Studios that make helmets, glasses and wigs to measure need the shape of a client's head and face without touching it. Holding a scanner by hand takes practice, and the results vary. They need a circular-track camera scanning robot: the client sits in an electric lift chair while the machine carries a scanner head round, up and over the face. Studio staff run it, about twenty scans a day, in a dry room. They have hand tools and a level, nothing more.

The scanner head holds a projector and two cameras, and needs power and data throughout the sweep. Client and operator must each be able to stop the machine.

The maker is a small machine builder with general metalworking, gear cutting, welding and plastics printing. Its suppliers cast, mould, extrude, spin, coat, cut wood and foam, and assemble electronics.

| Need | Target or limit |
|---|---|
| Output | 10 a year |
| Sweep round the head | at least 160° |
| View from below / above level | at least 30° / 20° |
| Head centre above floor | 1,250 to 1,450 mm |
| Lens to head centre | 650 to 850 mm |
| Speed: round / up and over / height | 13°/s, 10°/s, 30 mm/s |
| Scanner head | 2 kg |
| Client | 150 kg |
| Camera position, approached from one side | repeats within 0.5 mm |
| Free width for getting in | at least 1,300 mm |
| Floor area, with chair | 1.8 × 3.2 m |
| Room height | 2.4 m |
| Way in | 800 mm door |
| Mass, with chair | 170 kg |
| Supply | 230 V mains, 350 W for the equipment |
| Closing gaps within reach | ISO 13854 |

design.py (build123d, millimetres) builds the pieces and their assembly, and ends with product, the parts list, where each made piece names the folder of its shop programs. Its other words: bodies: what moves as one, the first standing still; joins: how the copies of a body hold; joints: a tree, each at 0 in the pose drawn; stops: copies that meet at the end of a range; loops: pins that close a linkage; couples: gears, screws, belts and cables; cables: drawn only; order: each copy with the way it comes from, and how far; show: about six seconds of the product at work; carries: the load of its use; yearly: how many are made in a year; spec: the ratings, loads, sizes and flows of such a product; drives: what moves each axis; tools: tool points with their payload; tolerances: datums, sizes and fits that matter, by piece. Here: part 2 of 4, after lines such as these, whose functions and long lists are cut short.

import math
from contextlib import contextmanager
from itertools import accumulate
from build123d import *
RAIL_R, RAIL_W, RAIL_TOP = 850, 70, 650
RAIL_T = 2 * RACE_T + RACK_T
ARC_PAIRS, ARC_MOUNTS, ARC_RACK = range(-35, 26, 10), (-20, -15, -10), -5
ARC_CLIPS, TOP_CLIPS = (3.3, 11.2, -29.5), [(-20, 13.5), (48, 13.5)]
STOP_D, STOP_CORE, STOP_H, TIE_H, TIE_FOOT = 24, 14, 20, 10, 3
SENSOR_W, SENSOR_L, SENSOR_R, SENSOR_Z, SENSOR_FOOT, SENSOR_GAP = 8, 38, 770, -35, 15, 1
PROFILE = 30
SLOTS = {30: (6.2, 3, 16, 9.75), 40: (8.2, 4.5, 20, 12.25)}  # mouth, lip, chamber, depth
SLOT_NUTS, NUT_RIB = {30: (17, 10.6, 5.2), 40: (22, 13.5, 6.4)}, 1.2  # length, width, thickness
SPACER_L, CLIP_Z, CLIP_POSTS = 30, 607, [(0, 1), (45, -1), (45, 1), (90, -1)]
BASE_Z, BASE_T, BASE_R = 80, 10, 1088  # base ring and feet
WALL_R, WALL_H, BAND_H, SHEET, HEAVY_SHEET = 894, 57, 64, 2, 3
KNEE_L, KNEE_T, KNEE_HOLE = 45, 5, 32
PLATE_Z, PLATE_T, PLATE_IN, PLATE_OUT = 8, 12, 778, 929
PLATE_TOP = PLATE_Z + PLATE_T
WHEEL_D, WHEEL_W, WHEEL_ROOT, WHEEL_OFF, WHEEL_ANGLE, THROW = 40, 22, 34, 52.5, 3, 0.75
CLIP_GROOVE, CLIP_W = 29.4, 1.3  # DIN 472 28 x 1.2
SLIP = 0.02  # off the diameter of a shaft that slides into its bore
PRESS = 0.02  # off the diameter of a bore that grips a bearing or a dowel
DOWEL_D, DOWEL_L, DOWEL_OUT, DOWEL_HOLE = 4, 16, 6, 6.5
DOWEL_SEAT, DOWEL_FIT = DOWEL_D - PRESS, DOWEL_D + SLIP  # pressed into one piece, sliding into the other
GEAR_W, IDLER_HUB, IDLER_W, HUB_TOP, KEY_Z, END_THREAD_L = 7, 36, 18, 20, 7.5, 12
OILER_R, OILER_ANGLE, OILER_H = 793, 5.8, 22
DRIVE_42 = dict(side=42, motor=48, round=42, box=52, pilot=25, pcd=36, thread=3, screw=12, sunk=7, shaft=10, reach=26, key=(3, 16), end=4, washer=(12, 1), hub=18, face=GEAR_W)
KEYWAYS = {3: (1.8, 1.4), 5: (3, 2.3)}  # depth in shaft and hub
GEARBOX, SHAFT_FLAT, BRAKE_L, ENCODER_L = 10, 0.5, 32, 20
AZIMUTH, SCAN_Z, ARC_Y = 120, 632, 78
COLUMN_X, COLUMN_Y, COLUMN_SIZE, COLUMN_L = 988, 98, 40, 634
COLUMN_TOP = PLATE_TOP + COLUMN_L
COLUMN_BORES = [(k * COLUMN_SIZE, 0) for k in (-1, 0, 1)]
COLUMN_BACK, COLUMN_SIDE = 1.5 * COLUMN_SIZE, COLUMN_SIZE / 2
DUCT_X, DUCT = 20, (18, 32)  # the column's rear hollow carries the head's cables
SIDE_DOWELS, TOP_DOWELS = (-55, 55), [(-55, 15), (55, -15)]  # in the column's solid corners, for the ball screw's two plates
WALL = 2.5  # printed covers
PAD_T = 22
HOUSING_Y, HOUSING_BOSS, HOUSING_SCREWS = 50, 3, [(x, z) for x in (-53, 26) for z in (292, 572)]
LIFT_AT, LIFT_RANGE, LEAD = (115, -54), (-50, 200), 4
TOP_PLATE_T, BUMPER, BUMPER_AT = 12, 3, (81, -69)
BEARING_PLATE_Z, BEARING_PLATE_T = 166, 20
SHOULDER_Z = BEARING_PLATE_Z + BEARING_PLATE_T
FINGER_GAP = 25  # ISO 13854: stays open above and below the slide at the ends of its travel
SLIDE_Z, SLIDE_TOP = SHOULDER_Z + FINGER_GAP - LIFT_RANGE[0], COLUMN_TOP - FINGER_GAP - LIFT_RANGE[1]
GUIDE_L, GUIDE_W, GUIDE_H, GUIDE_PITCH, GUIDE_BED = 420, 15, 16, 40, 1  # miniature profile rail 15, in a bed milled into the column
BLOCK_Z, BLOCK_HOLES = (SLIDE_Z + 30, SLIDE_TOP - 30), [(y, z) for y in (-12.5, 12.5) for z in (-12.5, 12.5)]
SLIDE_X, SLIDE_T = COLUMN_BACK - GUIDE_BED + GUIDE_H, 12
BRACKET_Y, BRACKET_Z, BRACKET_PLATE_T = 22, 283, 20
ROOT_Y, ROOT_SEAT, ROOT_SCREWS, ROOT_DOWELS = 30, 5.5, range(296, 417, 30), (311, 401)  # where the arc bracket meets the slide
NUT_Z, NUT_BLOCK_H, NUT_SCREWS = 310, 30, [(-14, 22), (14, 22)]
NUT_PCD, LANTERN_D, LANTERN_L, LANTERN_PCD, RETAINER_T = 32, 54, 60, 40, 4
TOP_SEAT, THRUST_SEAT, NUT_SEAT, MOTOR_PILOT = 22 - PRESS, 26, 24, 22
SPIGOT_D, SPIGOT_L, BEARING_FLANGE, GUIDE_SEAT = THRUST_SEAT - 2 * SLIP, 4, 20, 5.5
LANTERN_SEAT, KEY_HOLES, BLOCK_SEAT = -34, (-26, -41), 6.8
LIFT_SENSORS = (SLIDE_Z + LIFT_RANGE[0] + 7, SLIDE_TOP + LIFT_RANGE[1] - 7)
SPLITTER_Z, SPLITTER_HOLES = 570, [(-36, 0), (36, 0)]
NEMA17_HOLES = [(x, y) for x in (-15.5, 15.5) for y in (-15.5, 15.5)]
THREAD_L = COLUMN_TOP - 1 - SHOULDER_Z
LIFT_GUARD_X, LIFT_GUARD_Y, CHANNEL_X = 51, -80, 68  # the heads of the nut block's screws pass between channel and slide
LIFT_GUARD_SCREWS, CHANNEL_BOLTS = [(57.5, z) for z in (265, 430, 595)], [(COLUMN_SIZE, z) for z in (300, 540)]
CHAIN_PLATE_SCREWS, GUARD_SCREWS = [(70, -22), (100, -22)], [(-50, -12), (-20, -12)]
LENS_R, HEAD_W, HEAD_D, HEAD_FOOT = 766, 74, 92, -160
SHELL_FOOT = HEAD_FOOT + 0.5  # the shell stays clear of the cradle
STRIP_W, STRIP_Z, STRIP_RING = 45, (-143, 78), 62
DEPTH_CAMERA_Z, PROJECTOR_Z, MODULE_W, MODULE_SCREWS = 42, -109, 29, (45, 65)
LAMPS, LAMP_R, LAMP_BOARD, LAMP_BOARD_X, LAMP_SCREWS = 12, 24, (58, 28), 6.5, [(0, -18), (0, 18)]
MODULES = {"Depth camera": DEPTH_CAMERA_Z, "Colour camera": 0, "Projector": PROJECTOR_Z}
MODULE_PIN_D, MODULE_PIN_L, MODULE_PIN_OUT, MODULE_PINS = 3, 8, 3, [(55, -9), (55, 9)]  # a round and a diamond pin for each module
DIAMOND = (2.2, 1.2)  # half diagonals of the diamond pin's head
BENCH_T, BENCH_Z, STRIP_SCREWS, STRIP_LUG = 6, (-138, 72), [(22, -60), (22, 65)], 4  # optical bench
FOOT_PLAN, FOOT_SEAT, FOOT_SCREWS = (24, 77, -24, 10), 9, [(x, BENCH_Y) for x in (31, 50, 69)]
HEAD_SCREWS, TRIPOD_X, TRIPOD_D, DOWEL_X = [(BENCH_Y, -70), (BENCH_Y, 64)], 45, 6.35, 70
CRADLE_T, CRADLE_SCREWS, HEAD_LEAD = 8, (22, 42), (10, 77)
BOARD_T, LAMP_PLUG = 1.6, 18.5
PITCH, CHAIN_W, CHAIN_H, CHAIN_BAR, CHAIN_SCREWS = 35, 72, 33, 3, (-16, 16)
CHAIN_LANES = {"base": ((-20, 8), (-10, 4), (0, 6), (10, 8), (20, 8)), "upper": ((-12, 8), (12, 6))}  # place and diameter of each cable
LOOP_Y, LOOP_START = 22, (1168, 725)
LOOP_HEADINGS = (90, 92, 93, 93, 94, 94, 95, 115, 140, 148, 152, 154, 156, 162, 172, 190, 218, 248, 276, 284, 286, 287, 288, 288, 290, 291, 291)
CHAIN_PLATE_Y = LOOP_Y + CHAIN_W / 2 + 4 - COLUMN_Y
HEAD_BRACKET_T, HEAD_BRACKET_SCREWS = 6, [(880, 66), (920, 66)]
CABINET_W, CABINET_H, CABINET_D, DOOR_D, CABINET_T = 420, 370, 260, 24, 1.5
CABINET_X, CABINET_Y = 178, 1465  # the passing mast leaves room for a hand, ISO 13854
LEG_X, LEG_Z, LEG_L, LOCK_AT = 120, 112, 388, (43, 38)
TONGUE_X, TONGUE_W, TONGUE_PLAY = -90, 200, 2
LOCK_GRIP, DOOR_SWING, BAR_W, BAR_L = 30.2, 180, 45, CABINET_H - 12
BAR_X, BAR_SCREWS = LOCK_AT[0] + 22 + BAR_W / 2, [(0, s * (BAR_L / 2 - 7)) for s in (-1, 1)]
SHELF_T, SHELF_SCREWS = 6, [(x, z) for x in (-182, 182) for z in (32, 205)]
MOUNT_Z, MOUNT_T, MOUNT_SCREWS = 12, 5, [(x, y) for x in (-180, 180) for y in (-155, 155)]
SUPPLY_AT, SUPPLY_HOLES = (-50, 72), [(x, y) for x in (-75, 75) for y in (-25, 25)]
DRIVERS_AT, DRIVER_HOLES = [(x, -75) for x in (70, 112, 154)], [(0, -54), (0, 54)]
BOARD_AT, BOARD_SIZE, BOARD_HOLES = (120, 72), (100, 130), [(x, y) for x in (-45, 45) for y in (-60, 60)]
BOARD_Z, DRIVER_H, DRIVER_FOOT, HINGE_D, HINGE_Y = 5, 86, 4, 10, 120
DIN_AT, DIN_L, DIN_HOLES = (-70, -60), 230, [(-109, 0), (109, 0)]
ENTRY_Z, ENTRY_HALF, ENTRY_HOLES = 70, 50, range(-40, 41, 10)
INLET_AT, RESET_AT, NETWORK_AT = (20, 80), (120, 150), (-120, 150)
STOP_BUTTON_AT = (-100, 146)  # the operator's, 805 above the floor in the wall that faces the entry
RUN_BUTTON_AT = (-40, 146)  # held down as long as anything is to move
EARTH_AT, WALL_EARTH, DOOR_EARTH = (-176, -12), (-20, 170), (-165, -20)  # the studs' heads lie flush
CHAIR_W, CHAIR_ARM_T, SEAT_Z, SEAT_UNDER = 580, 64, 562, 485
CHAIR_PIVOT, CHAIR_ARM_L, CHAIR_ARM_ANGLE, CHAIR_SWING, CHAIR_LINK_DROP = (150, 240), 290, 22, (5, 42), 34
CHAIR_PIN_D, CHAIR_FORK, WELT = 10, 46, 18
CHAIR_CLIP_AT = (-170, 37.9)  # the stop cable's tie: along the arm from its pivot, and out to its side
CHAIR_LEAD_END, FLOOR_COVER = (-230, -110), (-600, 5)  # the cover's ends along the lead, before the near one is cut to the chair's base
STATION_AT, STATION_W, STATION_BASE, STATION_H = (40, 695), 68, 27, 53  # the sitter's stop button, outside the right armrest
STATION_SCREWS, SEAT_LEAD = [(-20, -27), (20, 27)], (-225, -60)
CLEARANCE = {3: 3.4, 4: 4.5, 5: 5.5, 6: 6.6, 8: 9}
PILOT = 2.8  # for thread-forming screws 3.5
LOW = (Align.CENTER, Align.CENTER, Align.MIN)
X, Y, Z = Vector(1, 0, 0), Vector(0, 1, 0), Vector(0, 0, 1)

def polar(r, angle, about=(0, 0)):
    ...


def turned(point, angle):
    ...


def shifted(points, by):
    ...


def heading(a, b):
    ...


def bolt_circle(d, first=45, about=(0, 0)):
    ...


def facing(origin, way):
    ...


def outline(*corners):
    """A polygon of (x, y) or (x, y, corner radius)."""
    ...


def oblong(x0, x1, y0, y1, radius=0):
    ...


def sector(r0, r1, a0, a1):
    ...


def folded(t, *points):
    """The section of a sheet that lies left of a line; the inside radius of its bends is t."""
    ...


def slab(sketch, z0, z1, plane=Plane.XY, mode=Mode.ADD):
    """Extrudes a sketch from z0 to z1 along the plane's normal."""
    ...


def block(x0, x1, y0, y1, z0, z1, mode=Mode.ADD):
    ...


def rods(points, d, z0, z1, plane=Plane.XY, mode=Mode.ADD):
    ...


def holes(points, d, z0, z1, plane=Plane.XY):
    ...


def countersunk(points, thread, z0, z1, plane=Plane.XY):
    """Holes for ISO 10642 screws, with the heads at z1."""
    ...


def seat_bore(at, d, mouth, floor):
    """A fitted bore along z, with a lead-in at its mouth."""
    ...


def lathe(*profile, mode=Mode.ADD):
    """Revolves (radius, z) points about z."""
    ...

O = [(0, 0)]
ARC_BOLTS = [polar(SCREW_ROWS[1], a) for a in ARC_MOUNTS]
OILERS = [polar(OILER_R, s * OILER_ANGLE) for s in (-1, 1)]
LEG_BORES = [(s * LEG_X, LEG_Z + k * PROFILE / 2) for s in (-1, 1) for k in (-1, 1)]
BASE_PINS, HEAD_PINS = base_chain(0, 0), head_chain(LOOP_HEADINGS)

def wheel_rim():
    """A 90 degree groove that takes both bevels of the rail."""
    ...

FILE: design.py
def make_top_plate():
    x, y = LIFT_AT
    with BuildPart() as plate:
        slab(outline((-COLUMN_BACK, -COLUMN_SIDE, 2), (40, -COLUMN_SIDE, 10), (66, y - 22, 10), (x + 20, y - 22, 10), (x + 20, -28, 10), (x, -10, 10),
                     (COLUMN_BACK, -10, 8), (COLUMN_BACK, COLUMN_SIDE, 2), (-COLUMN_BACK, COLUMN_SIDE, 2)), 0, TOP_PLATE_T)
        holes(TOP_DOWELS, DOWEL_SEAT, 0, TOP_PLATE_T)
        countersunk(COLUMN_BORES, 8, 0, TOP_PLATE_T)
        seat_bore(LIFT_AT, TOP_SEAT, 0, 8)  # bearing 608, pressed; the screw's end floats in it
        holes([LIFT_AT], 16, 0, TOP_PLATE_T)
        holes(CHAIN_PLATE_SCREWS + GUARD_SCREWS, 4, 0, TOP_PLATE_T)
        holes(TOP_CLIPS, 5, 0, TOP_PLATE_T)
        with BuildSketch():
            with Locations((DUCT_X, 0)):
                RectangleRounded(*DUCT, 7)
        extrude(amount=TOP_PLATE_T, mode=Mode.SUBTRACT)
    return plate.part


def make_bearing_plate():
    """Holds the ball screw's fixed bearings behind the column"""
    (x, y), edge = LIFT_AT, COLUMN_SIDE + BEARING_FLANGE
    with BuildPart() as plate:
        slab(outline((-COLUMN_BACK - 2, -COLUMN_SIDE), (-COLUMN_BACK - 2, -edge, 3), (50, -edge, 10), (72, y - 28, 8), (x + 28, y - 28, 20), (x + 28, -COLUMN_SIDE, 26)), 0, BEARING_PLATE_T)
        seat_bore(LIFT_AT, THRUST_SEAT, 0, BEARING_PLATE_T)  # two bearings 7000
        holes(bolt_circle(LANTERN_PCD, 0, LIFT_AT), CLEARANCE[4], 0, BEARING_PLATE_T)
        holes([(x, BEARING_PLATE_T / 2) for x, _ in COLUMN_BORES], CLEARANCE[6], COLUMN_SIDE, edge, Plane.XZ)
        holes([(x, BEARING_PLATE_T / 2) for x in SIDE_DOWELS], DOWEL_SEAT, COLUMN_SIDE, COLUMN_SIDE + 12, Plane.XZ)
    return plate.part


def make_bearing_retainer():
    with BuildPart() as ring:
        rods(O, LANTERN_D, 0, RETAINER_T)
        holes(O, 22, 0, RETAINER_T)
        countersunk(bolt_circle(LANTERN_PCD, 0), 4, 0, RETAINER_T)
    return ring.part


def make_lantern():
    """Centres the lift motor (NEMA 17 pilot) under the screw; its spigot is the bearings' shoulder"""
    r, spigot, bore = LANTERN_D / 2, SPIGOT_D / 2, MOTOR_PILOT / 2
    with BuildPart() as lantern:
        lathe((bore + 0.5, -LANTERN_L), (r, -LANTERN_L), (r, 0), (spigot, 0), (spigot, SPIGOT_L - 0.5), (spigot - 0.5, SPIGOT_L), (bore, SPIGOT_L), (bore, 0.5 - LANTERN_L))
        holes(NEMA17_HOLES, CLEARANCE[3], -LANTERN_L, 0)
        holes(NEMA17_HOLES, 6.5, LANTERN_SEAT, 0)
        holes(bolt_circle(LANTERN_PCD, 0), 4, -15, 0)
        holes([(0, z) for z in KEY_HOLES], 8, 0, r, Plane.YZ)  # for the key to the coupling's screws
    return lantern.part


def make_slide_plate():
    """Runs behind the column on both guide blocks; only its two horns, deep inside the guard, meet the pads"""
    far, horn, near, reach = BUMPER_AT[1] - 7, BUMPER_AT[1] + 7, ROOT_Y + 8, FINGER_GAP - BUMPER
    blocks, root = [(y, z + at) for at in BLOCK_Z for y, z in BLOCK_HOLES], [(ROOT_Y, z) for z in ROOT_SCREWS]
    with BuildPart() as plate:
        slab(outline((far, SLIDE_Z - reach, 2), (horn, SLIDE_Z - reach, 2), (horn, SLIDE_Z, 7), (COLUMN_SIDE, SLIDE_Z, 4), (near, BRACKET_Z, 4), (near, SLIDE_TOP, 3),
                     (horn, SLIDE_TOP, 7), (horn, SLIDE_TOP + reach, 2), (far, SLIDE_TOP + reach, 2)), 0, SLIDE_T)
        for points, thread, floor in ((blocks, 3, BLOCK_SEAT), (root, 6, ROOT_SEAT)):
            holes(points, CLEARANCE[thread], 0, SLIDE_T)
            holes(points, CAP_HEADS[thread] + 1, floor, SLIDE_T)
        holes(shifted(NUT_SCREWS, (LIFT_AT[1], NUT_Z)), CLEARANCE[5], 0, SLIDE_T)
        holes([(ROOT_Y, z) for z in ROOT_DOWELS], DOWEL_SEAT, 0, SLIDE_T)
    return plate.part


def make_nut_block():
    """Seats the ball nut"""
    face = SLIDE_X + SLIDE_T - LIFT_AT[0]
    with BuildPart() as seat:
        slab(outline((face, -22), (22, -22, 8), (22, 22, 8), (face, 22)), 0, NUT_BLOCK_H)
        seat_bore((0, 0), NUT_SEAT, 0, NUT_BLOCK_H)
        holes(bolt_circle(NUT_PCD), 4, 0, 14)
        holes(NUT_SCREWS, 5, face, face + 14, Plane.YZ)
    return seat.part


def make_guard_channel():
    """Stands on the column's side and carries the screw guard"""
    x, y = CHANNEL_X, LIFT_GUARD_Y
    with BuildPart() as channel:
        slab(folded(SHEET, (LIFT_GUARD_X, y), (x, y), (x, -COLUMN_SIDE), (32, -COLUMN_SIDE)), LIFT_SENSORS[0] + 6, LIFT_SENSORS[1] - 6)
        holes(CHANNEL_BOLTS, CLEARANCE[5], COLUMN_SIDE, COLUMN_SIDE + SHEET, Plane.XZ)
        holes(LIFT_GUARD_SCREWS, CLEARANCE[4], -y - SHEET, -y, Plane.XZ)
    return channel.part


def make_screw_guard():
    """Keeps hair and fingers from the ball screw and its nut"""
    x, y = LIFT_AT[0] + 31, LIFT_GUARD_Y - SHEET
    with BuildPart() as guard:
        slab(folded(SHEET, (LIFT_GUARD_X, y), (x, y), (x, -39), (x - 14, -25), (SLIDE_X + SLIDE_T + 6, -25)), SHOULDER_Z + RETAINER_T + 2, COLUMN_TOP - 2)
        holes(LIFT_GUARD_SCREWS, CLEARANCE[4], -y - SHEET, -y, Plane.XZ)
    return guard.part


def make_arc_pad():
    """Holds the arc off its bracket, clear of the wheels"""
    with BuildPart() as pad:
        slab(sector(845, 879, ARC_MOUNTS[0] - 1.5, ARC_MOUNTS[-1] + 1.5), 0, PAD_T)
        fillet(pad.edges().filter_by(Axis.Z), 4)
        holes(ARC_BOLTS, CLEARANCE[6], 0, PAD_T)
    return pad.part


def make_arc_bracket():
    """Joins arc and slide under the housing; it is solid, because the orbit's starts and stops twist it"""
    row = BRACKET_Y + BRACKET_PLATE_T - ROOT_Y
    with BuildPart() as plate:
        slab(outline((SLIDE_X, BRACKET_Z), (SLIDE_X, SLIDE_TOP), (36, 500, 10), (36, 580, 6), (-64, 580, 6), (-64, 520, 10), (-150, 508, 6), (-193, 322, 10), (-64, 322, 10),
                     (-64, BRACKET_Z, 6)), 0, BRACKET_PLATE_T)
        holes(shifted(ARC_BOLTS, (-COLUMN_X, SCAN_Z)), 6, 0, BRACKET_PLATE_T)
        holes(HOUSING_SCREWS, 4, 0, 13)
        holes([(z, row) for z in ROOT_SCREWS], 6, SLIDE_X - 19, SLIDE_X, Plane.YZ)
        holes([(z, row) for z in ROOT_DOWELS], DOWEL_FIT, SLIDE_X - DOWEL_HOLE, SLIDE_X, Plane.YZ)
    return plate.part


def housing_body(w):
    def section(lean):
        return outline((42 - w, 277 + w, 8 - w), (42 - w, 587 - w, 8 - w), (w - 73, 587 - w, 8 - w), (w - 73, 558 - w, 5 + w), (lean - 172 + 1.2 * w, 558 - w, 16 - w),
                       (lean - 230 + 1.6 * w, 308 + w, 16 - w), (w - 73, 308 + w, 5 + w), (w - 73, 277 + w, 8 - w))

    with BuildPart() as body:
        loft([Plane.XZ.offset(-4) * section(0), Plane.XZ.offset(w - HOUSING_Y) * section(30 - 0.65 * w)], ruled=True)
        fillet(body.edges().group_by(Axis.Y)[-1], 4.5 - w)
    return body.part


def make_column_housing():
    seat = BRACKET_Y + BRACKET_PLATE_T
    with BuildPart() as housing:
        add(housing_body(0))
        add(housing_body(WALL), mode=Mode.SUBTRACT)
        block(-COLUMN_BACK - 6, 50, 0, BRACKET_Y, 270, 600, Mode.SUBTRACT)
        block(30, 50, 0, seat + 0.5, BRACKET_Z - 1, 510, Mode.SUBTRACT)
        rods(HOUSING_SCREWS, 13, 1 - HOUSING_Y, -seat, Plane.XZ)
        holes(HOUSING_SCREWS, CLEARANCE[4], -HOUSING_Y, -seat, Plane.XZ)
        holes(HOUSING_SCREWS, 9, -HOUSING_Y, -seat - HOUSING_BOSS, Plane.XZ)
    return housing.part


def make_chain_plate():
    """Carries the upper chain's fixed end and guides its side; origin on the top plate."""
    t, y, back = HEAVY_SHEET, CHAIN_PLATE_Y, LOOP_START[0] + CHAIN_H / 2 - COLUMN_X
    end_z = LOOP_START[1] + PITCH / 2 - COLUMN_TOP - TOP_PLATE_T
    with BuildPart() as plate:
        slab(folded(t, polar(28, 65, (y, 93)), (y, 93), (y, 0), (y + 24, 0)), 55, back - 5, Plane.YZ)
        block(116, back, y, y + 24, 0, 8, Mode.SUBTRACT)
        slab(outline((145, 10), (145, -86, 5), (back - 5, -86, 5), (back - 5, 10)), -y - t, -y, Plane.XZ)
        slab(folded(t, (back - 8, y), (back, y), (back, y - 68)), end_z - 26, end_z + 6)
        slab(oblong(88, 148, 16, 50, 4), -y - t, -y, Plane.XZ, Mode.SUBTRACT)
        holes(CHAIN_PLATE_SCREWS, CLEARANCE[4], 0, t)
        holes([(LOOP_Y - COLUMN_Y + s, end_z) for s in CHAIN_SCREWS], CLEARANCE[4], back, back + t, Plane.YZ)
    return plate.part


def make_cable_guard():
    with BuildPart() as guard:
        slab(folded(HEAVY_SHEET, (-19, 0), (6, 0), (6, 80)), -58, 64, Plane.YZ)
        slab(outline((-58, 0), (0, 0), (0, 8), (64, 8, 2), (64, 13, 2), (-50, 76, 3), (-58, 76, 3)), -7, 20, Plane.XZ, Mode.INTERSECT)
        holes(GUARD_SCREWS, CLEARANCE[4], 0, HEAVY_SHEET)
    return guard.part


def make_head_chain_bracket():
    pin, lean, middle = (HEAD_PINS[-2][0], HEAD_PINS[-2][1] - SCAN_Z), LOOP_HEADINGS[-1], ARC_Y - LOOP_Y - PLATE_TOP
    pad = shifted([turned((x, -CHAIN_H / 2 - y), lean) for x, y in ((26, 0), (8, 0), (8, 14))], pin)
    near, far = 897, 910
    with BuildPart() as bracket:
        slab(oblong(872, PLATE_OUT, 52, 78, 6), 0, HEAD_BRACKET_T)
        slab(outline((near, 52), (far, 52), (far, 90), *pad), 0, CHAIN_W - 8)
        slab(outline((874, 76), (far - 6, 76), (far - 6, pad[-1][1])), 0, HEAD_BRACKET_T)
        holes(HEAD_BRACKET_SCREWS, CLEARANCE[4], 0, HEAD_BRACKET_T)
        holes([(HEAD_LEAD[1], ARC_Y - PLATE_TOP - HEAD_LEAD[0])], 12, near, far, Plane.YZ)
        holes([(PITCH / 2, middle + s) for s in CHAIN_SCREWS], PILOT, 0, 40, Plane(Pos(*pin) * Rot(0, 0, lean) * Plane.XZ.location))
    return bracket.part


# ======================================================================== head
def head_body(w):
    with BuildPart() as body:
        slab(outline((w, SHELL_FOOT + w, 15 - w), (HEAD_D - w, SHELL_FOOT + w, 15 - w), (HEAD_D - w, 110 - w, 32 - w), (w, 96 - w, 18 - w)), w - HEAD_W / 2, HEAD_W / 2 - w, Plane.XZ)
        fillet(body.edges().group_by(Axis.Y)[0] + body.edges().group_by(Axis.Y)[-1], 13 - w)
        revolve(outline((w, 0), (w, 45 - w, 11 - w), (70, 33 - w), (70, 0)).rotate(Axis.X, 90), Axis.X)  # swelling round the lamp ring
    return body.part


def strip_face(play):
    with BuildSketch() as face:
        add(oblong(-STRIP_W / 2 - play, STRIP_W / 2 + play, STRIP_Z[0] - play, STRIP_Z[1] + play, 4))
        Circle(STRIP_RING / 2 + play)
    return face.sketch


def foot_plan(play):
    x0, x1, y0, y1 = FOOT_PLAN
    return oblong(x0 - play, x1 + play, y0 - play, y1 + play, 4 + play)


def make_optical_bench():
    """Keeps projector and cameras on pins in one piece of metal, and leads their heat down to its foot"""
    back = HEAD_D - WALL
    with BuildPart() as plate:
        slab(oblong(14, back, *BENCH_Z, 2), 0, BENCH_T)
        for z in MODULES.values():
            holes([(x, z) for x in MODULE_SCREWS], CLEARANCE[3], 0, BENCH_T)
            holes(shifted(MODULE_PINS, (0, z)), MODULE_PIN_D - PRESS, 0, BENCH_T)
        holes(STRIP_SCREWS, 3, 0, BENCH_T)
        holes([(z, BENCH_T / 2) for _, z in HEAD_SCREWS], 3, back - 10, back, Plane.YZ)
        holes([(x, BENCH_T / 2) for x, _ in FOOT_SCREWS], 3, -BENCH_Z[0] - 10, -BENCH_Z[0], Plane.XZ)
    return plate.part


def make_bench_foot():
    """Stands through the shell's floor on the cradle, and has the tripod thread 1/4-20"""
    height = BENCH_Z[0] - HEAD_FOOT
    with BuildPart() as foot:
        slab(foot_plan(0), 0, height)
        holes([(TRIPOD_X, 0)], TRIPOD_D, 0, height)
        holes([(DOWEL_X, 0)], DOWEL_FIT, 0, height)
        holes(FOOT_SCREWS, CLEARANCE[3], 0, height)
        holes(FOOT_SCREWS, CAP_HEADS[3] + 1, 0, FOOT_SEAT)
    return foot.part


def make_head_shell():
    with BuildPart() as shell:
        add(head_body(0))
        add(head_body(WALL), mode=Mode.SUBTRACT)
        slab(strip_face(0.3), -1, 8, Plane.YZ, Mode.SUBTRACT)
        slab(foot_plan(0.5), HEAD_FOOT, HEAD_FOOT + 5, mode=Mode.SUBTRACT)
        holes(HEAD_SCREWS, 4, HEAD_D - 5, HEAD_D, Plane.YZ)
        holes([HEAD_LEAD], 12, HEAD_D - 8, HEAD_D, Plane.YZ)  # camera cable
        for z in (*range(-138, -105, 7), *range(22, 55, 7)):  # vents
            block(HEAD_D - 5, HEAD_D, -12, 22, z, z + 3, Mode.SUBTRACT)
    return shell.part


def make_front_strip():
    """The dark face of the head; two lugs behind it are screwed to the optical bench"""
    side = MODULE_W / 2
    with BuildPart() as strip:
        slab(strip_face(0), 0, 3, Plane.YZ)
        for x, z in STRIP_SCREWS:
            block(3, x + 7, -side, STRIP_LUG - side, z - 7, z + 7)
        rods(LAMP_SCREWS, 5, 3, LAMP_BOARD_X, Plane.YZ)
        holes(LAMP_SCREWS, 1.7, 1, LAMP_BOARD_X, Plane.YZ)
        revolve(outline((0, 0), (0, 15), (3, 12), (3, 0)), Axis.X, mode=Mode.SUBTRACT)
        holes([polar(LAMP_R, (k + 0.5) * 360 / LAMPS) for k in range(LAMPS)], 5, 0, 3, Plane.YZ)
        for z in (DEPTH_CAMERA_Z, PROJECTOR_Z):
            slab(oblong(-8, 8, z - 10, z + 10, 1.5), 0, 3, Plane.YZ, Mode.SUBTRACT)
        holes(STRIP_SCREWS, CLEARANCE[3], side - STRIP_LUG, side, Plane.XZ)
    return strip.part


def make_lamp_board():
    with BuildPart() as board:
        rods(O, LAMP_BOARD[0], 0, BOARD_T)
        holes(O, LAMP_BOARD[1], 0, BOARD_T)
        holes(LAMP_SCREWS, 2.7, 0, BOARD_T)
    return board.part


def make_camera_cradle():
    edge = ARC_Y - PLATE_Z
    with BuildPart() as cradle:
        slab(outline((13, -26, 10), (80, -26, 10), (80, 26, 10), (51, 26, 10), (51, edge + 2, 2), (13, edge + 2, 2)), 0, CRADLE_T)
        countersunk([(x, edge - PLATE_T / 2) for x in CRADLE_SCREWS], 5, CRADLE_T, 0)
        holes([(TRIPOD_X, 0)], 6.6, 0, CRADLE_T)  # tripod screw 1/4-20
        holes([(DOWEL_X, 0)], DOWEL_SEAT, 0, CRADLE_T)
    return cradle.part


# ======================================================================== cabinet
def pan(depth):
    """A sheet with four walls folded up. The corner seams are welded and dressed before coating; their beads are left out"""
    x, y, t = CABINET_W / 2, CABINET_H / 2, CABINET_T
    slab(folded(t, (-x, depth), (-x, 0), (x, 0), (x, depth)), 4 - y, y - 4, Plane.XZ)
    slab(folded(t, (-y, depth), (-y, 0), (y, 0), (y, depth)), 4 - x, x - 4, Plane.YZ)
    for s in (-1, 1):
        block(s * x, s * (x - t), t + 0.3 - y, y - t - 0.3, 4, depth)
        block(t + 0.3 - x, x - t - 0.3, s * y, s * (y - t), 4, depth)


def make_cabinet():
    wall, floor = -CABINET_W / 2, CABINET_H / 2
    with BuildPart() as box:
        pan(CABINET_D - DOOR_D - 1)
        holes(MOUNT_SCREWS, 7.1, 0, CABINET_T)
        holes([STOP_BUTTON_AT, RUN_BUTTON_AT], 22.3, 0, CABINET_T)  # IEC 60947 22 mm operator
        holes(SHELF_SCREWS, CLEARANCE[5], floor - 2, floor, Plane.XZ)
        slab(oblong(-ENTRY_HALF, ENTRY_HALF, ENTRY_Z - 12, ENTRY_Z + 12, 3), floor - 2, floor, Plane.XZ, Mode.SUBTRACT)
        holes([RESET_AT, NETWORK_AT], 22.3, wall, wall + 2, Plane.YZ)
        holes([WALL_EARTH], 4, wall, wall + 2, Plane.YZ)
        with BuildSketch(Plane.YZ.offset(wall)):
            with Locations(INLET_AT):
                Rectangle(47.5, 27.5)  # C14 inlet with switch and fuse
            with Locations(*[(y, z) for y in (-130, 130) for z in range(40, 101, 10)]):
                SlotOverall(60, 4)
        extrude(amount=2, mode=Mode.SUBTRACT)
    return box.part


def make_cabinet_door():
    with BuildPart() as door:
        pan(DOOR_D)
        holes([(-DOOR_EARTH[0], DOOR_EARTH[1])], 4, 0, CABINET_T)
        with BuildSketch():
            with Locations((-LOCK_AT[0], LOCK_AT[1])):
                Circle(9.6)  # cam lock, 19 across and 16 over its flats
                Rectangle(16.2, 20, mode=Mode.INTERSECT)
        extrude(amount=CABINET_T, mode=Mode.SUBTRACT)
    return door.part


def make_bar_tab():
    """Welded under the cabinet's roof or on its floor; z = 0 bears on the lock bar."""
    roof = CABINET_H / 2 - CABINET_T
    with BuildPart() as tab:
        slab(folded(SHEET, (roof, -40), (roof, 0), (roof - 18, 0)), -25, 25, Plane.YZ)
        holes(BAR_SCREWS[1:], CLEARANCE[4], -SHEET, 0)
    return tab.part


def make_door_tongue():
    """Reaches under the cabinet's roof, so that the shut door can't be lifted off its hinges; z = 0 is welded to the door"""
    top = CABINET_H / 2 - CABINET_T - TONGUE_PLAY
    with BuildPart() as tongue:
        slab(folded(HEAVY_SHEET, (top, -42), (top, 0), (top - 24, 0)), -TONGUE_W / 2, TONGUE_W / 2, Plane.YZ)
    return tongue.part


def make_lock_bar():
    """Spans the cabinet's mouth; the lock's cam turns in behind it."""
    with BuildPart() as bar:
        slab(oblong(-BAR_W / 2, BAR_W / 2, -BAR_L / 2, BAR_L / 2, 3), 0, HEAVY_SHEET)
        holes(BAR_SCREWS, 5, 0, HEAVY_SHEET)
    return bar.part


def make_cabinet_shelf():
    """Joins both legs to the four corners of the cabinet's floor"""
    half = [(196, 18, 8), (196, 218, 8), (150, 218, 8), (95, 150, 20)]
    with BuildPart() as shelf:
        slab(outline((70, 92, 20), (150, 18, 8), *half, *[(-x, y, r) for x, y, r in half[::-1]], (-150, 18, 8), (-70, 92, 20)), 0, SHELF_T)
        countersunk(LEG_BORES, 6, SHELF_T, 0)
        holes(SHELF_SCREWS, 5, 0, SHELF_T)
    return shelf.part


def make_mounting_plate():
    with BuildPart() as plate:
        slab(oblong(-190, 190, -163, 163, 5), 0, MOUNT_T)
        for at in (STOP_BUTTON_AT, RUN_BUTTON_AT):
            slab(Pos(*at) * oblong(-16, 16, -14, 30, 8), 0, MOUNT_T, mode=Mode.SUBTRACT)
        holes(MOUNT_SCREWS + shifted(SUPPLY_HOLES, SUPPLY_AT), CLEARANCE[4], 0, MOUNT_T)
        holes([p for at in DRIVERS_AT for p in shifted(DRIVER_HOLES, at)] + shifted(DIN_HOLES, DIN_AT) + [EARTH_AT], 4, 0, MOUNT_T)
        holes(shifted(BOARD_HOLES, BOARD_AT), 4.2, 0, MOUNT_T)
    return plate.part


def make_controller_board():
    with BuildPart() as board:
        Box(*BOARD_SIZE, BOARD_T, align=LOW)
        holes(BOARD_HOLES, 3.2, 0, BOARD_T)
    return board.part


# ======================================================================== bought parts, modelled simply
CAP_HEADS = {3: 5.5, 4: 7, 5: 8.5, 6: 10, 8: 13}
BUTTON_HEADS = {3: 5.7, 4: 7.6, 5: 9.5, 6: 10.5, 8: 14}


def make_screw(name):
    standard, size = name.split()
    d, length = map(float, size.lstrip("M").split("x"))
    r = d / 2
    tip = [(0, -length), (0.8 * r, -length), (r, 0.2 * r - length)]
    if standard == "ISO4762":
        head = [(r, 0), (CAP_HEADS[d] / 2, 0), (CAP_HEADS[d] / 2, 0.9 * d), (0.45 * CAP_HEADS[d], d), (0, d)]
    elif standard == "ISO7380":
        rim = BUTTON_HEADS[d] / 2
        head = [(r, 0), (rim, 0), (rim, 0.22 * d, 0.3 * d), (0.5 * rim, 0.55 * d), (0, 0.55 * d)]
    elif standard == "ISO4026":
        head = [(r, 0), (0, 0)]
    elif standard == "TAPPING":
        tip = [(0, -length), (0.2 * r, -length), (r, 0.8 * d - length)]
        head = [(r, 0), (0.95 * d, 0), (0.95 * d, 0.83 * d, 0.4 * d), (0, 0.83 * d)]
    else:
        head = [(r, -0.62 * d), (1.12 * d, 0), (0, 0)]
    with BuildPart() as screw:
        lathe(*tip, *head)
        with BuildSketch(Plane.XY.offset(head[-1][1])):
            RegularPolygon({"ISO4762": 0.4, "ISO4026": 0.25}.get(standard, 0.32) * d, 6, major_radius=False)
        extrude(amount=-0.42 * d, mode=Mode.SUBTRACT)
    return screw.part


def make_nut(thread, across, height, collar=0):
    with BuildPart() as nut:
        with BuildSketch():
            RegularPolygon(across / 2, 6, major_radius=False)
        extrude(amount=height)
        if collar:
            lathe((0, height), (0.47 * across, height), (0.4 * across, height + collar), (0, height + collar))
        holes(O, thread, 0, height + collar)
    return nut.part


def slot_nut(size, thread):
    """z = 0 bears under the lips, and the slot runs along x; a sprung ball presses on the slot's floor."""
    (mouth, lip, _, depth), (length, width, thick) = SLOTS[size], SLOT_NUTS[size]
    half = [(mouth / 2 - 0.2, NUT_RIB), (mouth / 2 - 0.2, 0), (width / 2, 0), (width / 2, 2.2 - thick), (width / 2 - 2.2, -thick)]
    with BuildPart() as nut:
        slab(outline(*half, *[(-y, z) for y, z in half[::-1]]), -length / 3, 2 * length / 3, Plane.YZ)
        with Locations((2 * length / 3 - 3, 0, lip - depth + 2 - PRESS)):
            Sphere(2)
        holes(O, thread, -thick, NUT_RIB)
    return nut.part


def make_panel_spacer():
    with BuildPart() as spacer:
        with BuildSketch():
            RegularPolygon(5, 6, major_radius=False)
        extrude(amount=SPACER_L)
        rods(O, 5, -8, 0)
        holes(O, 5, SPACER_L - 12, SPACER_L)
    return spacer.part


def make_sleeve(bore, outside, length):
    with BuildPart() as sleeve:
        rods(O, outside, 0, length)
        if bore:
            holes(O, bore, 0, length)
    return sleeve.part


def make_circlip():
    with BuildPart() as clip:
        rods(O, CLIP_GROOVE, 0, 1.2)
        holes([(0, -0.6)], 24.8, 0, 1.2)
        block(-2.7, 2.7, -15, 0, 0, 1.2, Mode.SUBTRACT)
    return clip.part


def make_levelling_foot():
    with BuildPart() as foot:
        lathe((0, 0), (30, 0), (30, 4.4), (11, 18), (6, 18), (6, 108), (0, 108))
        with BuildSketch(Plane.XY.offset(21)):
            RegularPolygon(8.5, 6, major_radius=False)
        extrude(amount=7)
    return foot.part


def make_corner_bracket():
    with BuildPart() as knee:
        slab(outline((0, 0), (0, -KNEE_L), (KNEE_T, -KNEE_L), (KNEE_L, -KNEE_T), (KNEE_L, 0)), -14, 14, Plane.XZ)
        block(KNEE_T, KNEE_L, -11, 11, -KNEE_L, -KNEE_T, Mode.SUBTRACT)
        holes([(KNEE_HOLE, 0)], CLEARANCE[6], -KNEE_T, 0)
        holes([(0, -KNEE_HOLE)], CLEARANCE[6], 0, KNEE_T, Plane.YZ)
    return knee.part

def make_stop_sleeve():
    with BuildPart() as sleeve:
        lathe((STOP_CORE / 2, 0), (STOP_D / 2, 0), (STOP_D / 2, STOP_H, 2), (STOP_CORE / 2, STOP_H))
    return sleeve.part


def make_rubber_pad():
    with BuildPart() as pad:
        lathe((0, -BUMPER), (4.2, -BUMPER), (5, 0), (0, 0))
    return pad.part


def make_tie_mount():
    with BuildPart() as mount:
        slab(oblong(-9, 12, -6.5, 6.5, 2), 0, TIE_FOOT)
        slab(outline((-6.5, 0), (6.5, 0), (6.5, 16, 5), (-6.5, 16, 5)), 5.5, 10, Plane.YZ)
        holes([(0, TIE_H)], 8, 5, 10, Plane.YZ)
        holes(O, CLEARANCE[5], 0, TIE_FOOT)
    return mount.part


def proximity_sensor(length):
    """Screwed on through z; its coil lies at the +x end."""
    with BuildPart() as sensor:
        slab(oblong(-5, length - 5, -SENSOR_W / 2, SENSOR_W / 2, 1), 0, SENSOR_W)
        holes(O, 3.2, 0, SENSOR_W)
    return sensor.part


def make_rail_sensor():
    return proximity_sensor(SENSOR_L)


def make_lift_sensor():
    return proximity_sensor(SLIDE_X - SENSOR_GAP - COLUMN_SIZE + 5)


def make_sensor_splitter():
    with BuildPart() as box:
        slab(oblong(-42, 42, -12, 12, 3), 0, 8)
        block(-30, 30, -12, 12, 0, 18)
        holes(SPLITTER_HOLES, CLEARANCE[3], 0, 8)
    return box.part


def make_lubricator():
    """An oil pot whose felt tongue wets the flanks of the next wheel's groove."""
    wheel = math.dist(OILERS[1], polar(RAIL_R - WHEEL_OFF, WHEEL_ANGLE)) - 0.05
    tip = [(wheel - r, z - PLATE_Z - RAIL_T / 2) for r, z in wheel_rim()[1:-1]]
    with BuildPart() as pot:
        lathe((0, -OILER_H), (13.5, -OILER_H, 2), (13.5, -6), (8, -6), (8, 0), (0, 0))
        slab(outline((8, tip[0][1]), *tip, (8, tip[-1][1])), -3, 3, Plane.XZ)
        holes(O, CLEARANCE[4], -OILER_H, 0)
    return pot.part


def gearbox(drive):
    """z = 0 is the mounting face; the output points down."""
    with BuildPart() as case:
        rods(O, drive["round"], 0, drive["box"])
        rods(O, drive["pilot"] - 2 * SLIP, -2, 0)
        slab(oblong(*[s * drive["side"] / 2 for s in (-1, 1, -1, 1)], 4), drive["box"] - 14, drive["box"])
        holes(O, drive["shaft"] + 3.1, -2, drive["box"])
        holes(O, drive["round"] - 12, 18, 36)
        holes(bolt_circle(drive["pcd"]), drive["thread"], 0, 10)
    return case.part


def parallel_key(drive):
    """DIN 6885 A, as it lies in a shaft along z."""
    width, length = drive["key"]
    with BuildPart() as key:
        with BuildSketch(Plane.YZ.offset(drive["shaft"] / 2 - KEYWAYS[width][0])):
            SlotOverall(length, width, rotation=90)
        extrude(amount=width)
    return key.part


def pinion_level(drive):
    """From the gearbox's face to the middle of the teeth."""
    return drive["sunk"] - PLATE_TOP - RAIL_T / 2


def output_shaft(drive):
    with BuildPart() as shaft:
        rods(O, drive["shaft"] - SLIP, -drive["reach"], 0)
        rods(O, drive["shaft"] + 3, pinion_level(drive) + HUB_TOP, 20)
        rods(O, drive["round"] - 13, 18.05, 35.95)  # planet carrier
        add(Pos(0, 0, pinion_level(drive) + KEY_Z) * parallel_key(drive), mode=Mode.SUBTRACT)
        holes(O, drive["end"], -drive["reach"], END_THREAD_L - drive["reach"])
    return shaft.part


def motor_section(side):
    with BuildSketch() as sketch:
        Rectangle(side, side)
        chamfer(sketch.vertices(), 4)
    return sketch.sketch


def stator(drive, bare=False):
    with BuildPart() as case:
        slab(motor_section(drive["side"]), 0, drive["motor"])
        if bare:
            rods(O, MOTOR_PILOT - 2 * SLIP, -2, 0)
            holes(NEMA17_HOLES, 3, 0, 5)
        holes(O, 5.1, -2, drive["motor"])
        holes(O, 0.62 * drive["side"], 8, drive["motor"] - 8)
    return case.part


def rotor(drive, reach, braked):
    back = drive["motor"]
    with BuildPart() as shaft:
        rods(O, 5, -reach, back + BRAKE_L * braked + 10)
        rods(O, 0.62 * drive["side"] - 0.6, 8.05, back - 8.05)
        rods(O, 24, back + BRAKE_L * braked + 7, back + BRAKE_L * braked + 8)  # code disc
        if braked:
            rods(O, 30, back + 6, back + 9)  # brake disc
        block(2.5 - SHAFT_FLAT, 3, -3, 3, -reach, -6, Mode.SUBTRACT)
    return shaft.part


def make_brake():
    with BuildPart() as brake:
        slab(motor_section(DRIVE_42["side"]), 0, BRAKE_L)
        holes(O, 6, 0, BRAKE_L)
        holes(O, 32, 5.8, 9.2)
    return brake.part


def encoder(drive):
    """With the motor's one keyed socket on its +x side."""
    with BuildPart() as cap:
        slab(motor_section(drive["side"]), 0, ENCODER_L)
        block(0, drive["side"] / 2 + 16, -8, 8, 2, ENCODER_L - 2)
        holes(O, 28, 0, 12)
    return cap.part


def make_ball_screw():
    with BuildPart() as screw:
        lathe((0, -51), (4, -51), (4, -36), (5, -36), (5, 0), (6, 0), (6, THREAD_L), (4 - SLIP / 2, THREAD_L), (4 - SLIP / 2, THREAD_L + 11), (0, THREAD_L + 11))
        block(4 - SHAFT_FLAT, 5, -4, 4, -51, -38, Mode.SUBTRACT)
    return screw.part


def make_ball_nut():
    with BuildPart() as nut:
        rods(O, 40, -10, 0)
        block(-20, 20, -15, 15, -10, 0, Mode.INTERSECT)
        rods(O, NUT_SEAT - 2 * SLIP, 0, NUT_BLOCK_H)
        holes(O, 12.1, -10, 30)
        holes(bolt_circle(NUT_PCD), CLEARANCE[4], -10, 0)
    return nut.part


def make_coupling():
    with BuildPart() as coupling:
        lathe((2.5, -12.5), (9.5, -12.5), (9.5, 12.5), (4, 12.5), (4, 0), (2.5, 0))
        holes([(0, -7.5), (0, 7.5)], 4, 0, 10, Plane.YZ)
    return coupling.part


def guide_section(play):
    half = [(7.5, -1 if play else 0), (7.5, 4.5), (6.3, 5.8), (6.3, 6.8), (7.5, 8), (7.5, 10 + play)]
    return outline(*[(x + play, z) for x, z in half], *[(-x - play, z) for x, z in half[::-1]])


GUIDE_HOLES = [(0, k * GUIDE_PITCH) for k in range(-5, 6)]


def make_guide_rail():
    with BuildPart() as rail:
        slab(guide_section(0), -GUIDE_L / 2, GUIDE_L / 2, Plane.XZ)
        holes(GUIDE_HOLES, 3.5, 0, 10)
        holes(GUIDE_HOLES, 6, GUIDE_SEAT, 10)
    return rail.part


def make_guide_block():
    with BuildPart() as runner:
        block(-16, 16, -21.7, 21.7, 4, GUIDE_H)
        block(-15.5, 15.5, -29.4, 29.4, 4, GUIDE_H - 0.6)
        slab(guide_section(0.04), -30, 30, Plane.XZ, Mode.SUBTRACT)
        holes(BLOCK_HOLES, 3, GUIDE_H - 4, GUIDE_H)
    return runner.part


def chain_link(end=()):
    """Eyes at the origin, pins a pitch on. An end link has two screw holes, and a comb that grips the cables of its lanes."""
    edge, r = CHAIN_W / 2, CHAIN_H / 2
    with BuildPart() as link:
        for z0, z1, x0, x1, round_end in ((edge - 4, edge, 0, 25, 0), (edge - 8, edge - 4.1, 10, PITCH, PITCH), (edge - 8, edge, 10, 25, None)):
            with BuildSketch(Plane.XY.offset(z0)):
                add(oblong(x0, x1, -r, r))
                for x in (0, PITCH):
                    with Locations((x, 0)):
                        Circle(r + 0.3 * (x != round_end), mode=Mode.ADD if x == round_end else Mode.SUBTRACT)
            extrude(amount=z1 - z0)
        holes(O, 10.2, edge - 4, edge)
        rods([(PITCH, 0)], 10, edge - 5, edge - 0.5)
        for side in (-1,) if end else (-1, 1):
            block(11, 24, side * r, side * (r - CHAIN_BAR), 0, edge - 6)
        mirror(about=Plane.XY)
        if end:
            holes([(PITCH / 2, z) for z in CHAIN_SCREWS], CLEARANCE[4], 0, r, Plane.XZ)
            block(23, 27, -r, 6, 7 - edge, edge - 7)
        for lane, d in end:
            holes([(0, lane)], d, 23, 27, Plane.YZ)
            block(23, 27, 0, 6, lane - 0.4 * d, lane + 0.4 * d, Mode.SUBTRACT)
    return link.part


def camera(height, lens):
    """Lens toward -x; two threads and two pin holes in its -y side."""
    with BuildPart() as unit:
        block(40, 72, -MODULE_W / 2, MODULE_W / 2, -height / 2, height / 2)
        rods(O, lens, 3.5, 40, Plane.YZ)
        holes(O, 16, 3.5, 6, Plane.YZ)
        holes([(x, 0) for x in MODULE_SCREWS], 3, MODULE_W / 2 - 5, MODULE_W / 2, Plane.XZ)
        holes(MODULE_PINS, MODULE_PIN_D + SLIP, MODULE_W / 2 - 4, MODULE_W / 2, Plane.XZ)
    return unit.part


def make_diamond_pin():
    """Its head is relieved along y, toward the round pin, so that it only keeps the module from turning."""
    x, y = DIAMOND
    with BuildPart() as pin:
        with BuildSketch():
            Circle((MODULE_PIN_D - SLIP) / 2)
            Polygon((x, 0), (0, y), (-x, 0), (0, -y), align=None, mode=Mode.INTERSECT)
        extrude(amount=MODULE_PIN_OUT)
        rods(O, MODULE_PIN_D, MODULE_PIN_OUT, MODULE_PIN_L)
    return pin.part


def make_tripod_screw():
    with BuildPart() as screw:
        lathe((0, -16), (17, -16, 1), (17, -7, 1), (8, -7), (8, 0), (TRIPOD_D / 2, 0), (TRIPOD_D / 2, 19), (0, 19))
        holes([polar(17.6, 15 * k) for k in range(24)], 2.4, -16, -7)
    return screw.part


def make_power_supply():
    with BuildPart() as supply:
        Box(215, 115, 30, align=LOW)
        block(-107.5, -90.5, -48, 48, 16, 30, Mode.SUBTRACT)
        holes([(45, 0)], 60, 28, 30)
        holes(SUPPLY_HOLES, 4, 0, 4)
    return supply.part


def make_stepper_driver():
    with BuildPart() as driver:
        block(-17, 17, -59, 59, 0, DRIVER_FOOT)
        block(-17, 17, -48, 48, 4, 75)
        block(-6, 6, -44, 44, 75, DRIVER_H)  # plug-in terminals
        holes(DRIVER_HOLES, CLEARANCE[4], 0, DRIVER_FOOT)
    return driver.part


def make_top_hat_rail():
    """EN 60715, 35 x 7.5."""
    half = [(13.5, 0), (13.5, 6.5), (17.5, 6.5), (17.5, 7.5), (12.5, 7.5), (12.5, 1)]
    with BuildPart() as rail:
        slab(outline(*half, *[(-y, z) for y, z in half[::-1]]), -DIN_L / 2, DIN_L / 2, Plane.YZ)
        holes(DIN_HOLES, CLEARANCE[4], 0, 1)
    return rail.part


def rail_module(width, height, depth):
    with BuildPart() as module:
        block(-width / 2, width / 2, -height / 2, height / 2, 4, 0.7 * depth)
        block(-width / 2, width / 2, 14 - height / 2, height / 2 - 14, 4, depth)
        block(-width, width, -16.9, 16.9, 4, 7.5, Mode.SUBTRACT)
        block(-width, width, -17.5, 17.5, 6.5, 7.5, Mode.SUBTRACT)
    return module.part


def make_earth_lug():
    with BuildPart() as lug:
        rods(O, 8, 0, 1)
        block(0, 10, -2, 2, 0, 1)
        rods([(0, 2.5)], 5, 8, 18, Plane.YZ)
        holes(O, 4.3, 0, 1)
    return lug.part


def make_mains_inlet():
    with BuildPart() as inlet:
        slab(oblong(-25.75, 25.75, -15.5, 15.5, 2), 0, 3)
        block(-23.7, 23.7, -13.7, 13.7, -24, 0)
        slab(outline((-24.3, -CABINET_T), (-23.7, -8), (23.7, -8), (24.3, -CABINET_T)), -5, 5, Plane.XZ)
        block(-21, -5, -12, 12, -12, 3, Mode.SUBTRACT)
        block(8, 20, -10, 10, 3, 6)
    return inlet.part


def make_entry_plate():
    with BuildPart() as plate:
        for rim, z0, z1 in ((4, -4, 0), (0, 0, CABINET_T), (0.7, CABINET_T, 4)):
            slab(oblong(-ENTRY_HALF - rim, ENTRY_HALF + rim, -12 - rim, 12 + rim, 3 + rim), z0, z1)
        for x, d in zip(ENTRY_HOLES, (3, 7, 4, 4, *[d for _, d in CHAIN_LANES["base"]])):
            holes([(x, 0)], d, -4, 4)
    return plate.part


def panel_button(head, height):
    with BuildPart() as button:
        lathe((0, -45), (10, -45), (10, -13), (11, -13), (11, 0), (14.75, 0), (14.75, 0.3 * height), (10, 0.3 * height), (10, 0.55 * height),
              (head / 2, 0.55 * height), (head / 2, height, 0.3 * height), (0, height))
    return button.part


def station_cup(floor, rim):
    half = STATION_W / 2
    slab(oblong(-half, half, -half, half, 5), *sorted((floor, rim)))
    slab(oblong(WALL - half, half - WALL, WALL - half, half - WALL, 5 - WALL), *sorted((floor + math.copysign(WALL, rim - floor), rim)), mode=Mode.SUBTRACT)


def make_station_base():
    with BuildPart() as base:
        station_cup(0, STATION_BASE)
        rods([(0, STATION_BASE / 2)], 20, STATION_W / 2, STATION_W / 2 + 20, Plane.XZ)  # cable gland
        holes([(0, STATION_BASE / 2)], 5, STATION_W / 2 - WALL, STATION_W / 2 + 20, Plane.XZ)
        holes(STATION_SCREWS, CLEARANCE[4], 0, WALL)
    return base.part


def make_station_lid():
    with BuildPart() as lid:
        station_cup(STATION_H, STATION_BASE)
        holes(O, 22, STATION_BASE, STATION_H)
    return lid.part


def make_network_socket():
    with BuildPart() as socket:
        lathe((0, -30), (10, -30), (10, -13), (11, -13), (11, 0), (14.75, 0), (14.75, 4, 1), (0, 4))
        block(-6, 6, -4, 4, -11, 4, Mode.SUBTRACT)
    return socket.part


def make_cam_lock():
    with BuildPart() as lock:
        rods(O, 19, -LOCK_GRIP, 0)
        block(-8, 8, -10, 10, -LOCK_GRIP, 0, Mode.INTERSECT)
        lathe((0, 0), (14, 0), (14, 20, 3), (0, 20))
        block(-1, 1, -4, 4, 10, 20, Mode.SUBTRACT)
        holes(O, 13.1, -LOCK_GRIP, 0)
    return lock.part


def make_lock_cam():
    with BuildPart() as cam:
        slab(oblong(-8, 8, -8, 40, 4), -2, 0)
        rods(O, 8, -5, 0)
        rods(O, 13, 0, LOCK_GRIP - 0.2)
    return cam.part


def hinge_half(upper):
    """Axis along y; the flag lies on the wall at x = 5."""
    side = 1 if upper else -1
    with BuildPart() as half:
        rods(O, HINGE_D, 0, -20 * side, Plane.XZ)
        block(3, 5, 0, 20 * side, side, 18 * side)
        rods(O, 5.6 if upper else 5.5, 0, -15 if upper else -14, Plane.XZ, Mode.SUBTRACT if upper else Mode.ADD)
    return half.part


CHAIR_KNUCKLE = polar(CHAIR_ARM_L, 180 - CHAIR_ARM_ANGLE, CHAIR_PIVOT)
CHAIR_PINS = [(0, 0), (0, -CHAIR_LINK_DROP)]


def make_chair_base():
    with BuildPart() as base:
        slab(outline((-230, -165, 60), (235, -355, 70), (385, 0, 200), (235, 355, 70), (-230, 165, 60)), 0, 24)
        chamfer(base.edges().group_by(Axis.Z)[-1], 8)
        with BuildPart() as tower:
            slab(outline((50, 20), (238, 20), (238, 225, 20), (214, 282, 12), (98, 284, 12), (58, 215, 20)), -68, 68, Plane.XZ)
            fillet([e for e in tower.edges() if abs(e.center().Y) > 67 and e.center().Z > 21], 8)
        block(40, 188, -38, 38, 160, 290, Mode.SUBTRACT)
        rods(shifted(CHAIR_PINS, CHAIR_PIVOT), CHAIR_PIN_D, -40, 40, Plane.XZ)
    return base.part


def chair_bar(depth, width):
    with BuildPart() as bar:
        with BuildSketch(Plane.XZ):
            with Locations((-CHAIR_ARM_L / 2, 0)):
                SlotCenterToCenter(CHAIR_ARM_L, depth)
        extrude(amount=width / 2, both=True)
        holes([(0, 0), (-CHAIR_ARM_L, 0)], CHAIR_PIN_D + 0.1, -width, width, Plane.XZ)
    return bar.part


def make_chair_arm():
    """A channel, whose cheeks cover the gap to the link below it."""
    with BuildPart() as arm:
        add(chair_bar(32, 75.8))
        for z0 in (-37.9, 34.9):
            slab(outline((14 - CHAIR_ARM_L, 0), (34 - CHAIR_ARM_L, -20), (34 - CHAIR_ARM_L, -44, 6), (-6, -44, 6), (-6, 0)), z0, z0 + 3, Plane.XZ)
        holes([(CHAIR_CLIP_AT[0], 0)], 5, 25, 38, Plane.XZ)  # for the stop cable's tie
    return arm.part


def make_chair_link():
    with BuildPart() as link:
        add(chair_bar(18, 68))
        rods([(0, 0), (-CHAIR_ARM_L, 0)], 14, -37.9, 37.9, Plane.XZ)
        holes([(0, 0), (-CHAIR_ARM_L, 0)], CHAIR_PIN_D + 0.1, -38, 38, Plane.XZ)
    return link.part


def make_chair_carrier():
    top = SEAT_UNDER - CHAIR_KNUCKLE[1]
    with BuildPart() as carrier:
        slab(outline((-40, -46, 12), (44, -46, 12), (44, 68), (150, top - 10), (150, top), (-72, top), (-72, 20, 10)), -CHAIR_FORK, CHAIR_FORK, Plane.XZ)
        block(-45, 160, -38, 38, -70, top - 10, Mode.SUBTRACT)
        rods(CHAIR_PINS, CHAIR_PIN_D, -CHAIR_FORK, CHAIR_FORK, Plane.XZ)
        for side in (-1, 1):
            rods(CHAIR_PINS[1:], 20, side * CHAIR_FORK, side * (CHAIR_FORK + 5), Plane.XZ)
    return carrier.part


def make_chair_pivot_head():
    with BuildPart() as head:
        lathe((0, 0), (9, 0), (9, 2.5, 2), (5, 5.5), (0, 5.5))
        with BuildSketch(Plane.XY.offset(1.5)):
            RegularPolygon(3, 6, major_radius=False)
        extrude(amount=4, mode=Mode.SUBTRACT)
    return head.part


def chair_side(inset):
    return outline((inset - 300, SEAT_UNDER - 30), (226 - inset, SEAT_UNDER - 30), (300 - inset, 620, 200), (320 - inset, 776 - inset, 42),
                   (20, 766 - inset, 900), (inset - 202, 738 - inset, 150))


def chair_trough(half, floor, radius):
    return outline((-half, floor, radius), (half, floor, radius), (half, 1000), (-half, 1000))


def make_chair_seat():
    half = CHAIR_W / 2
    with BuildPart() as seat:
        slab(chair_trough(half, SEAT_UNDER, 62) - chair_trough(half - CHAIR_ARM_T, SEAT_Z, 75), -400, 400, Plane.YZ)
        slab(chair_side(0), -half - 1, half + 1, Plane.XZ, Mode.INTERSECT)
        fillet(seat.edges().filter_by(Axis.X, reverse=True), 22)
        for side in (-1, 1):  # welt seams
            slab(chair_side(-5) - chair_side(3), side * (half - WELT - 1), side * (half - WELT + 1), Plane.XZ, Mode.SUBTRACT)
        with BuildPart(mode=Mode.SUBTRACT):  # the inner one runs along both armrests and the seat's front
            outer, inner = [chair_trough(half - CHAIR_ARM_T + w, SEAT_Z - w, 75 + w) for w in (WELT + 1, WELT - 1)]
            slab(outer - inner, -400, 400, Plane.YZ)
            slab(chair_side(-5) - chair_side(3), -half, half, Plane.XZ, Mode.INTERSECT)
        holes(shifted([(-x, z) for x, z in STATION_SCREWS], STATION_AT), PILOT, -half, 22 - half, Plane.XZ)
    return seat.part


def make_chair_back():
    half, foot, top = CHAIR_W / 2 - CHAIR_ARM_T, (150, 606), (246, 962)
    front = Plane((top[0], 0, top[1]), Y, (top[1] - foot[1], 0, foot[0] - top[0]))
    with BuildPart() as back:
        slab(outline((*foot, 34), (196, SEAT_Z, 30), (258, SEAT_Z, 30), (368, 944, 30), (*top, 30)), 2 - half, half - 2, Plane.XZ)
        fillet(back.edges().group_by(Axis.Y)[0] + back.edges().group_by(Axis.Y)[-1], 26)
        slab(oblong(-half, half, -300, 20) - oblong(4 - half, half - 4, -350, 2, 26), 36, 38, front, Mode.SUBTRACT)  # welt seam
        slab(chair_trough(half, SEAT_Z, 75), 0, 400, Plane.YZ, Mode.INTERSECT)
    return back.part


def make_foot_tube():
    with BuildPart() as tube:
        with BuildLine(Plane.XZ) as path:
            FilletPolyline((CHAIR_KNUCKLE[0] - 72, 468), (-276, 468), (-392, 165), radius=45)
        with BuildSketch(facing(path.line @ 0, path.line % 0)):
            Circle(14)
        sweep()
        rods([(-392, 165)], 32, -160, 160, Plane.XZ)  # foot bar
    return tube.part


CHAIR_LEAD_WAY = heading(polar(920, 193), CHAIR_LEAD_END)


def make_floor_cover():
    """Lies over the chair's lead, from the chair to under the base"""
    x0, x1 = FLOOR_COVER
    with BuildPart() as cover:
        slab(outline((-30, 0), (30, 0), (12, 12, 3), (-12, 12, 3)), x0, x1, Plane.YZ)
        block(x0, x1, -8, 8, 0, 8, Mode.SUBTRACT)
        slab(Rot(0, 0, -CHAIR_LEAD_WAY) * oblong(0, 20, -50, 50), 0, 12, mode=Mode.SUBTRACT)  # along the chair's base
    return cover.part


# ======================================================================== how it goes together
PLACES, BODIES, ORDER = {}, {"frame": []}, []
JOINS, JOINTS, COUPLES, LOOPS = [], [], [], []
bench, moving = [ORDER], ["frame"]  # the open list of steps, and the body that is being built
in_slots = {"Post": [], "Column": []}  # their nuts slide in from above while the ends are open, and the sprung balls keep them in place

FLIP, QUARTER = Rot(180, 0, 0), Rot(0, 0, 90)
WORLD, RING = Location(), Rot(0, 0, 180)
TRACK = RING * Pos(0, 0, RAIL_TOP)
MAST = Pos(0, 0, RAIL_TOP) * Rot(0, 0, AZIMUTH)
COLUMN = MAST * Pos(COLUMN_X, COLUMN_Y)
ARC = MAST * Pos(0, ARC_Y, SCAN_Z) * Rot(90, 0, 0)
HEAD = MAST * Pos(LENS_R, 0, SCAN_Z)
LOOP = MAST * Pos(0, LOOP_Y) * Rot(90, 0, 0)
ROOF = COLUMN * Pos(0, 0, COLUMN_TOP + TOP_PLATE_T)
CABINET = Plane((CABINET_X, CABINET_Y, BASE_Z + LEG_L + SHELF_T + CABINET_H / 2), -Y, -X).location
MOUNT = CABINET * Pos(0, 0, MOUNT_Z + MOUNT_T)
STATION = Plane((STATION_AT[0], CHAIR_W / 2, STATION_AT[1]), -X, Y).location
CHAIR_CLIP = Pos(CHAIR_PIVOT[0], 0, CHAIR_PIVOT[1]) * Rot(0, CHAIR_ARM_ANGLE, 0) * Plane((CHAIR_CLIP_AT[0], -CHAIR_CLIP_AT[1], 0), X, -Y).location
FLOOR_LEAD = Pos(*CHAIR_LEAD_END) * Rot(0, 0, CHAIR_LEAD_WAY)  # x runs along the lead toward the chair


def about(angle):
    return Rot(0, 0, angle)


def seat(origin, x_dir, z_dir):
    return Plane(origin, x_dir, z_dir).location


def spots(frame, points, z, turn=WORLD):
    return [frame * Pos(x, y, z) * turn for x, y in points]


def point(frame, *xyz):
    return [round(v, 4) for v in (frame * Pos(*xyz)).position]


def direction(frame, way=Z):
    return [round(v, 7) + 0.0 for v in (frame * Pos(way)).position - frame.position]


def place(name, at):
    PLACES.setdefault(name, []).append(at)
    BODIES[moving[-1]].append(f"{name}-{len(PLACES[name])}")
    return BODIES[moving[-1]][-1]


def step(copies, way, travel, **words):
    bench[-1].append({"put": copies, "from": way, "travel": travel, **words})


def put(name, places, way=Z, travel=40):
    """Places copies, which come in from `way` in their own coordinates; those that come the same way share a step."""
    copies, ways = [], {}
    for at in places if isinstance(places, list) else [places]:
        copies.append(place(name, at))
        ways.setdefault(tuple(direction(at, way)), []).append(copies[-1])
    for vector, some in ways.items():
        step(some, list(vector), travel)
    return copies if isinstance(places, list) else copies[0]


def put_round(name, places, frame, *moves):
    """Places copies that come in round a corner; the moves lead from their place outward."""
    bench[-1].append({"put": [place(name, at) for at in places], "path": [direction(frame, move) for move in moves]})


def screws(name, places):
    return put(name, places, Z, float(name.split("x")[-1]) + 1)


def join(kind, copies, other):
    JOINS.extend([copy, other, kind] for copy in (copies if isinstance(copies, list) else [copies]))


@contextmanager
def body(name):
    BODIES.setdefault(name, [])
    moving.append(name)
    yield
    moving.pop()


@contextmanager
def group(name, way=None, travel=40, **words):
    bench.append([])
    yield
    steps = bench.pop()
    bench[-1] += [{"group": name, "steps": steps}, {"put": ["@" + name], **({"from": way, "travel": travel} if way else {}), **words}]


def slot_nuts(thread, places):
    """Each place lies on a slot, with x along it."""
    kind, size = ("Post", PROFILE) if moving[-1] == "frame" else ("Column", COLUMN_SIZE)
    in_slots[kind] += [place(f"{kind} nut {thread}", at * Pos(0, 0, -SLOTS[size][1])) for at in places]


@contextmanager
def bolted(screw, places, grip):
    """What is put inside is then screwed to slot nuts."""
    slot_nuts(screw.split()[-1][:2], places)
    yield
    screws(screw, [at * Pos(0, 0, grip) for at in places])


def dowels(places, holder):
    """Pressed into `holder`; each place lies on its face, with z toward the other piece."""
    join("press", put("Dowel pin", [at * Pos(0, 0, DOWEL_OUT - DOWEL_L) for at in places], Z, 20), holder)


def joint(name, at, moves=None, kind="hinge", on=None, **words):
    JOINTS.append({"name": name, "type": kind, "on": on or moving[-1], "moves": moves or name, "at": point(at), "axis": direction(at), **words})


def couple(follows, drive, ratio, copies, **words):
    COUPLES.append({"follows": follows, "drive": drive, "ratio": ratio, "between": copies, **words})


def mesh(line, tooth, teeth, mate_teeth):
    """Where the mate has a tooth, when a gear has one at `tooth` and the mate lies toward `line`."""
    return line + 180 + (((line - tooth) * teeth / 360) % 1 - 0.5) * 360 / mate_teeth
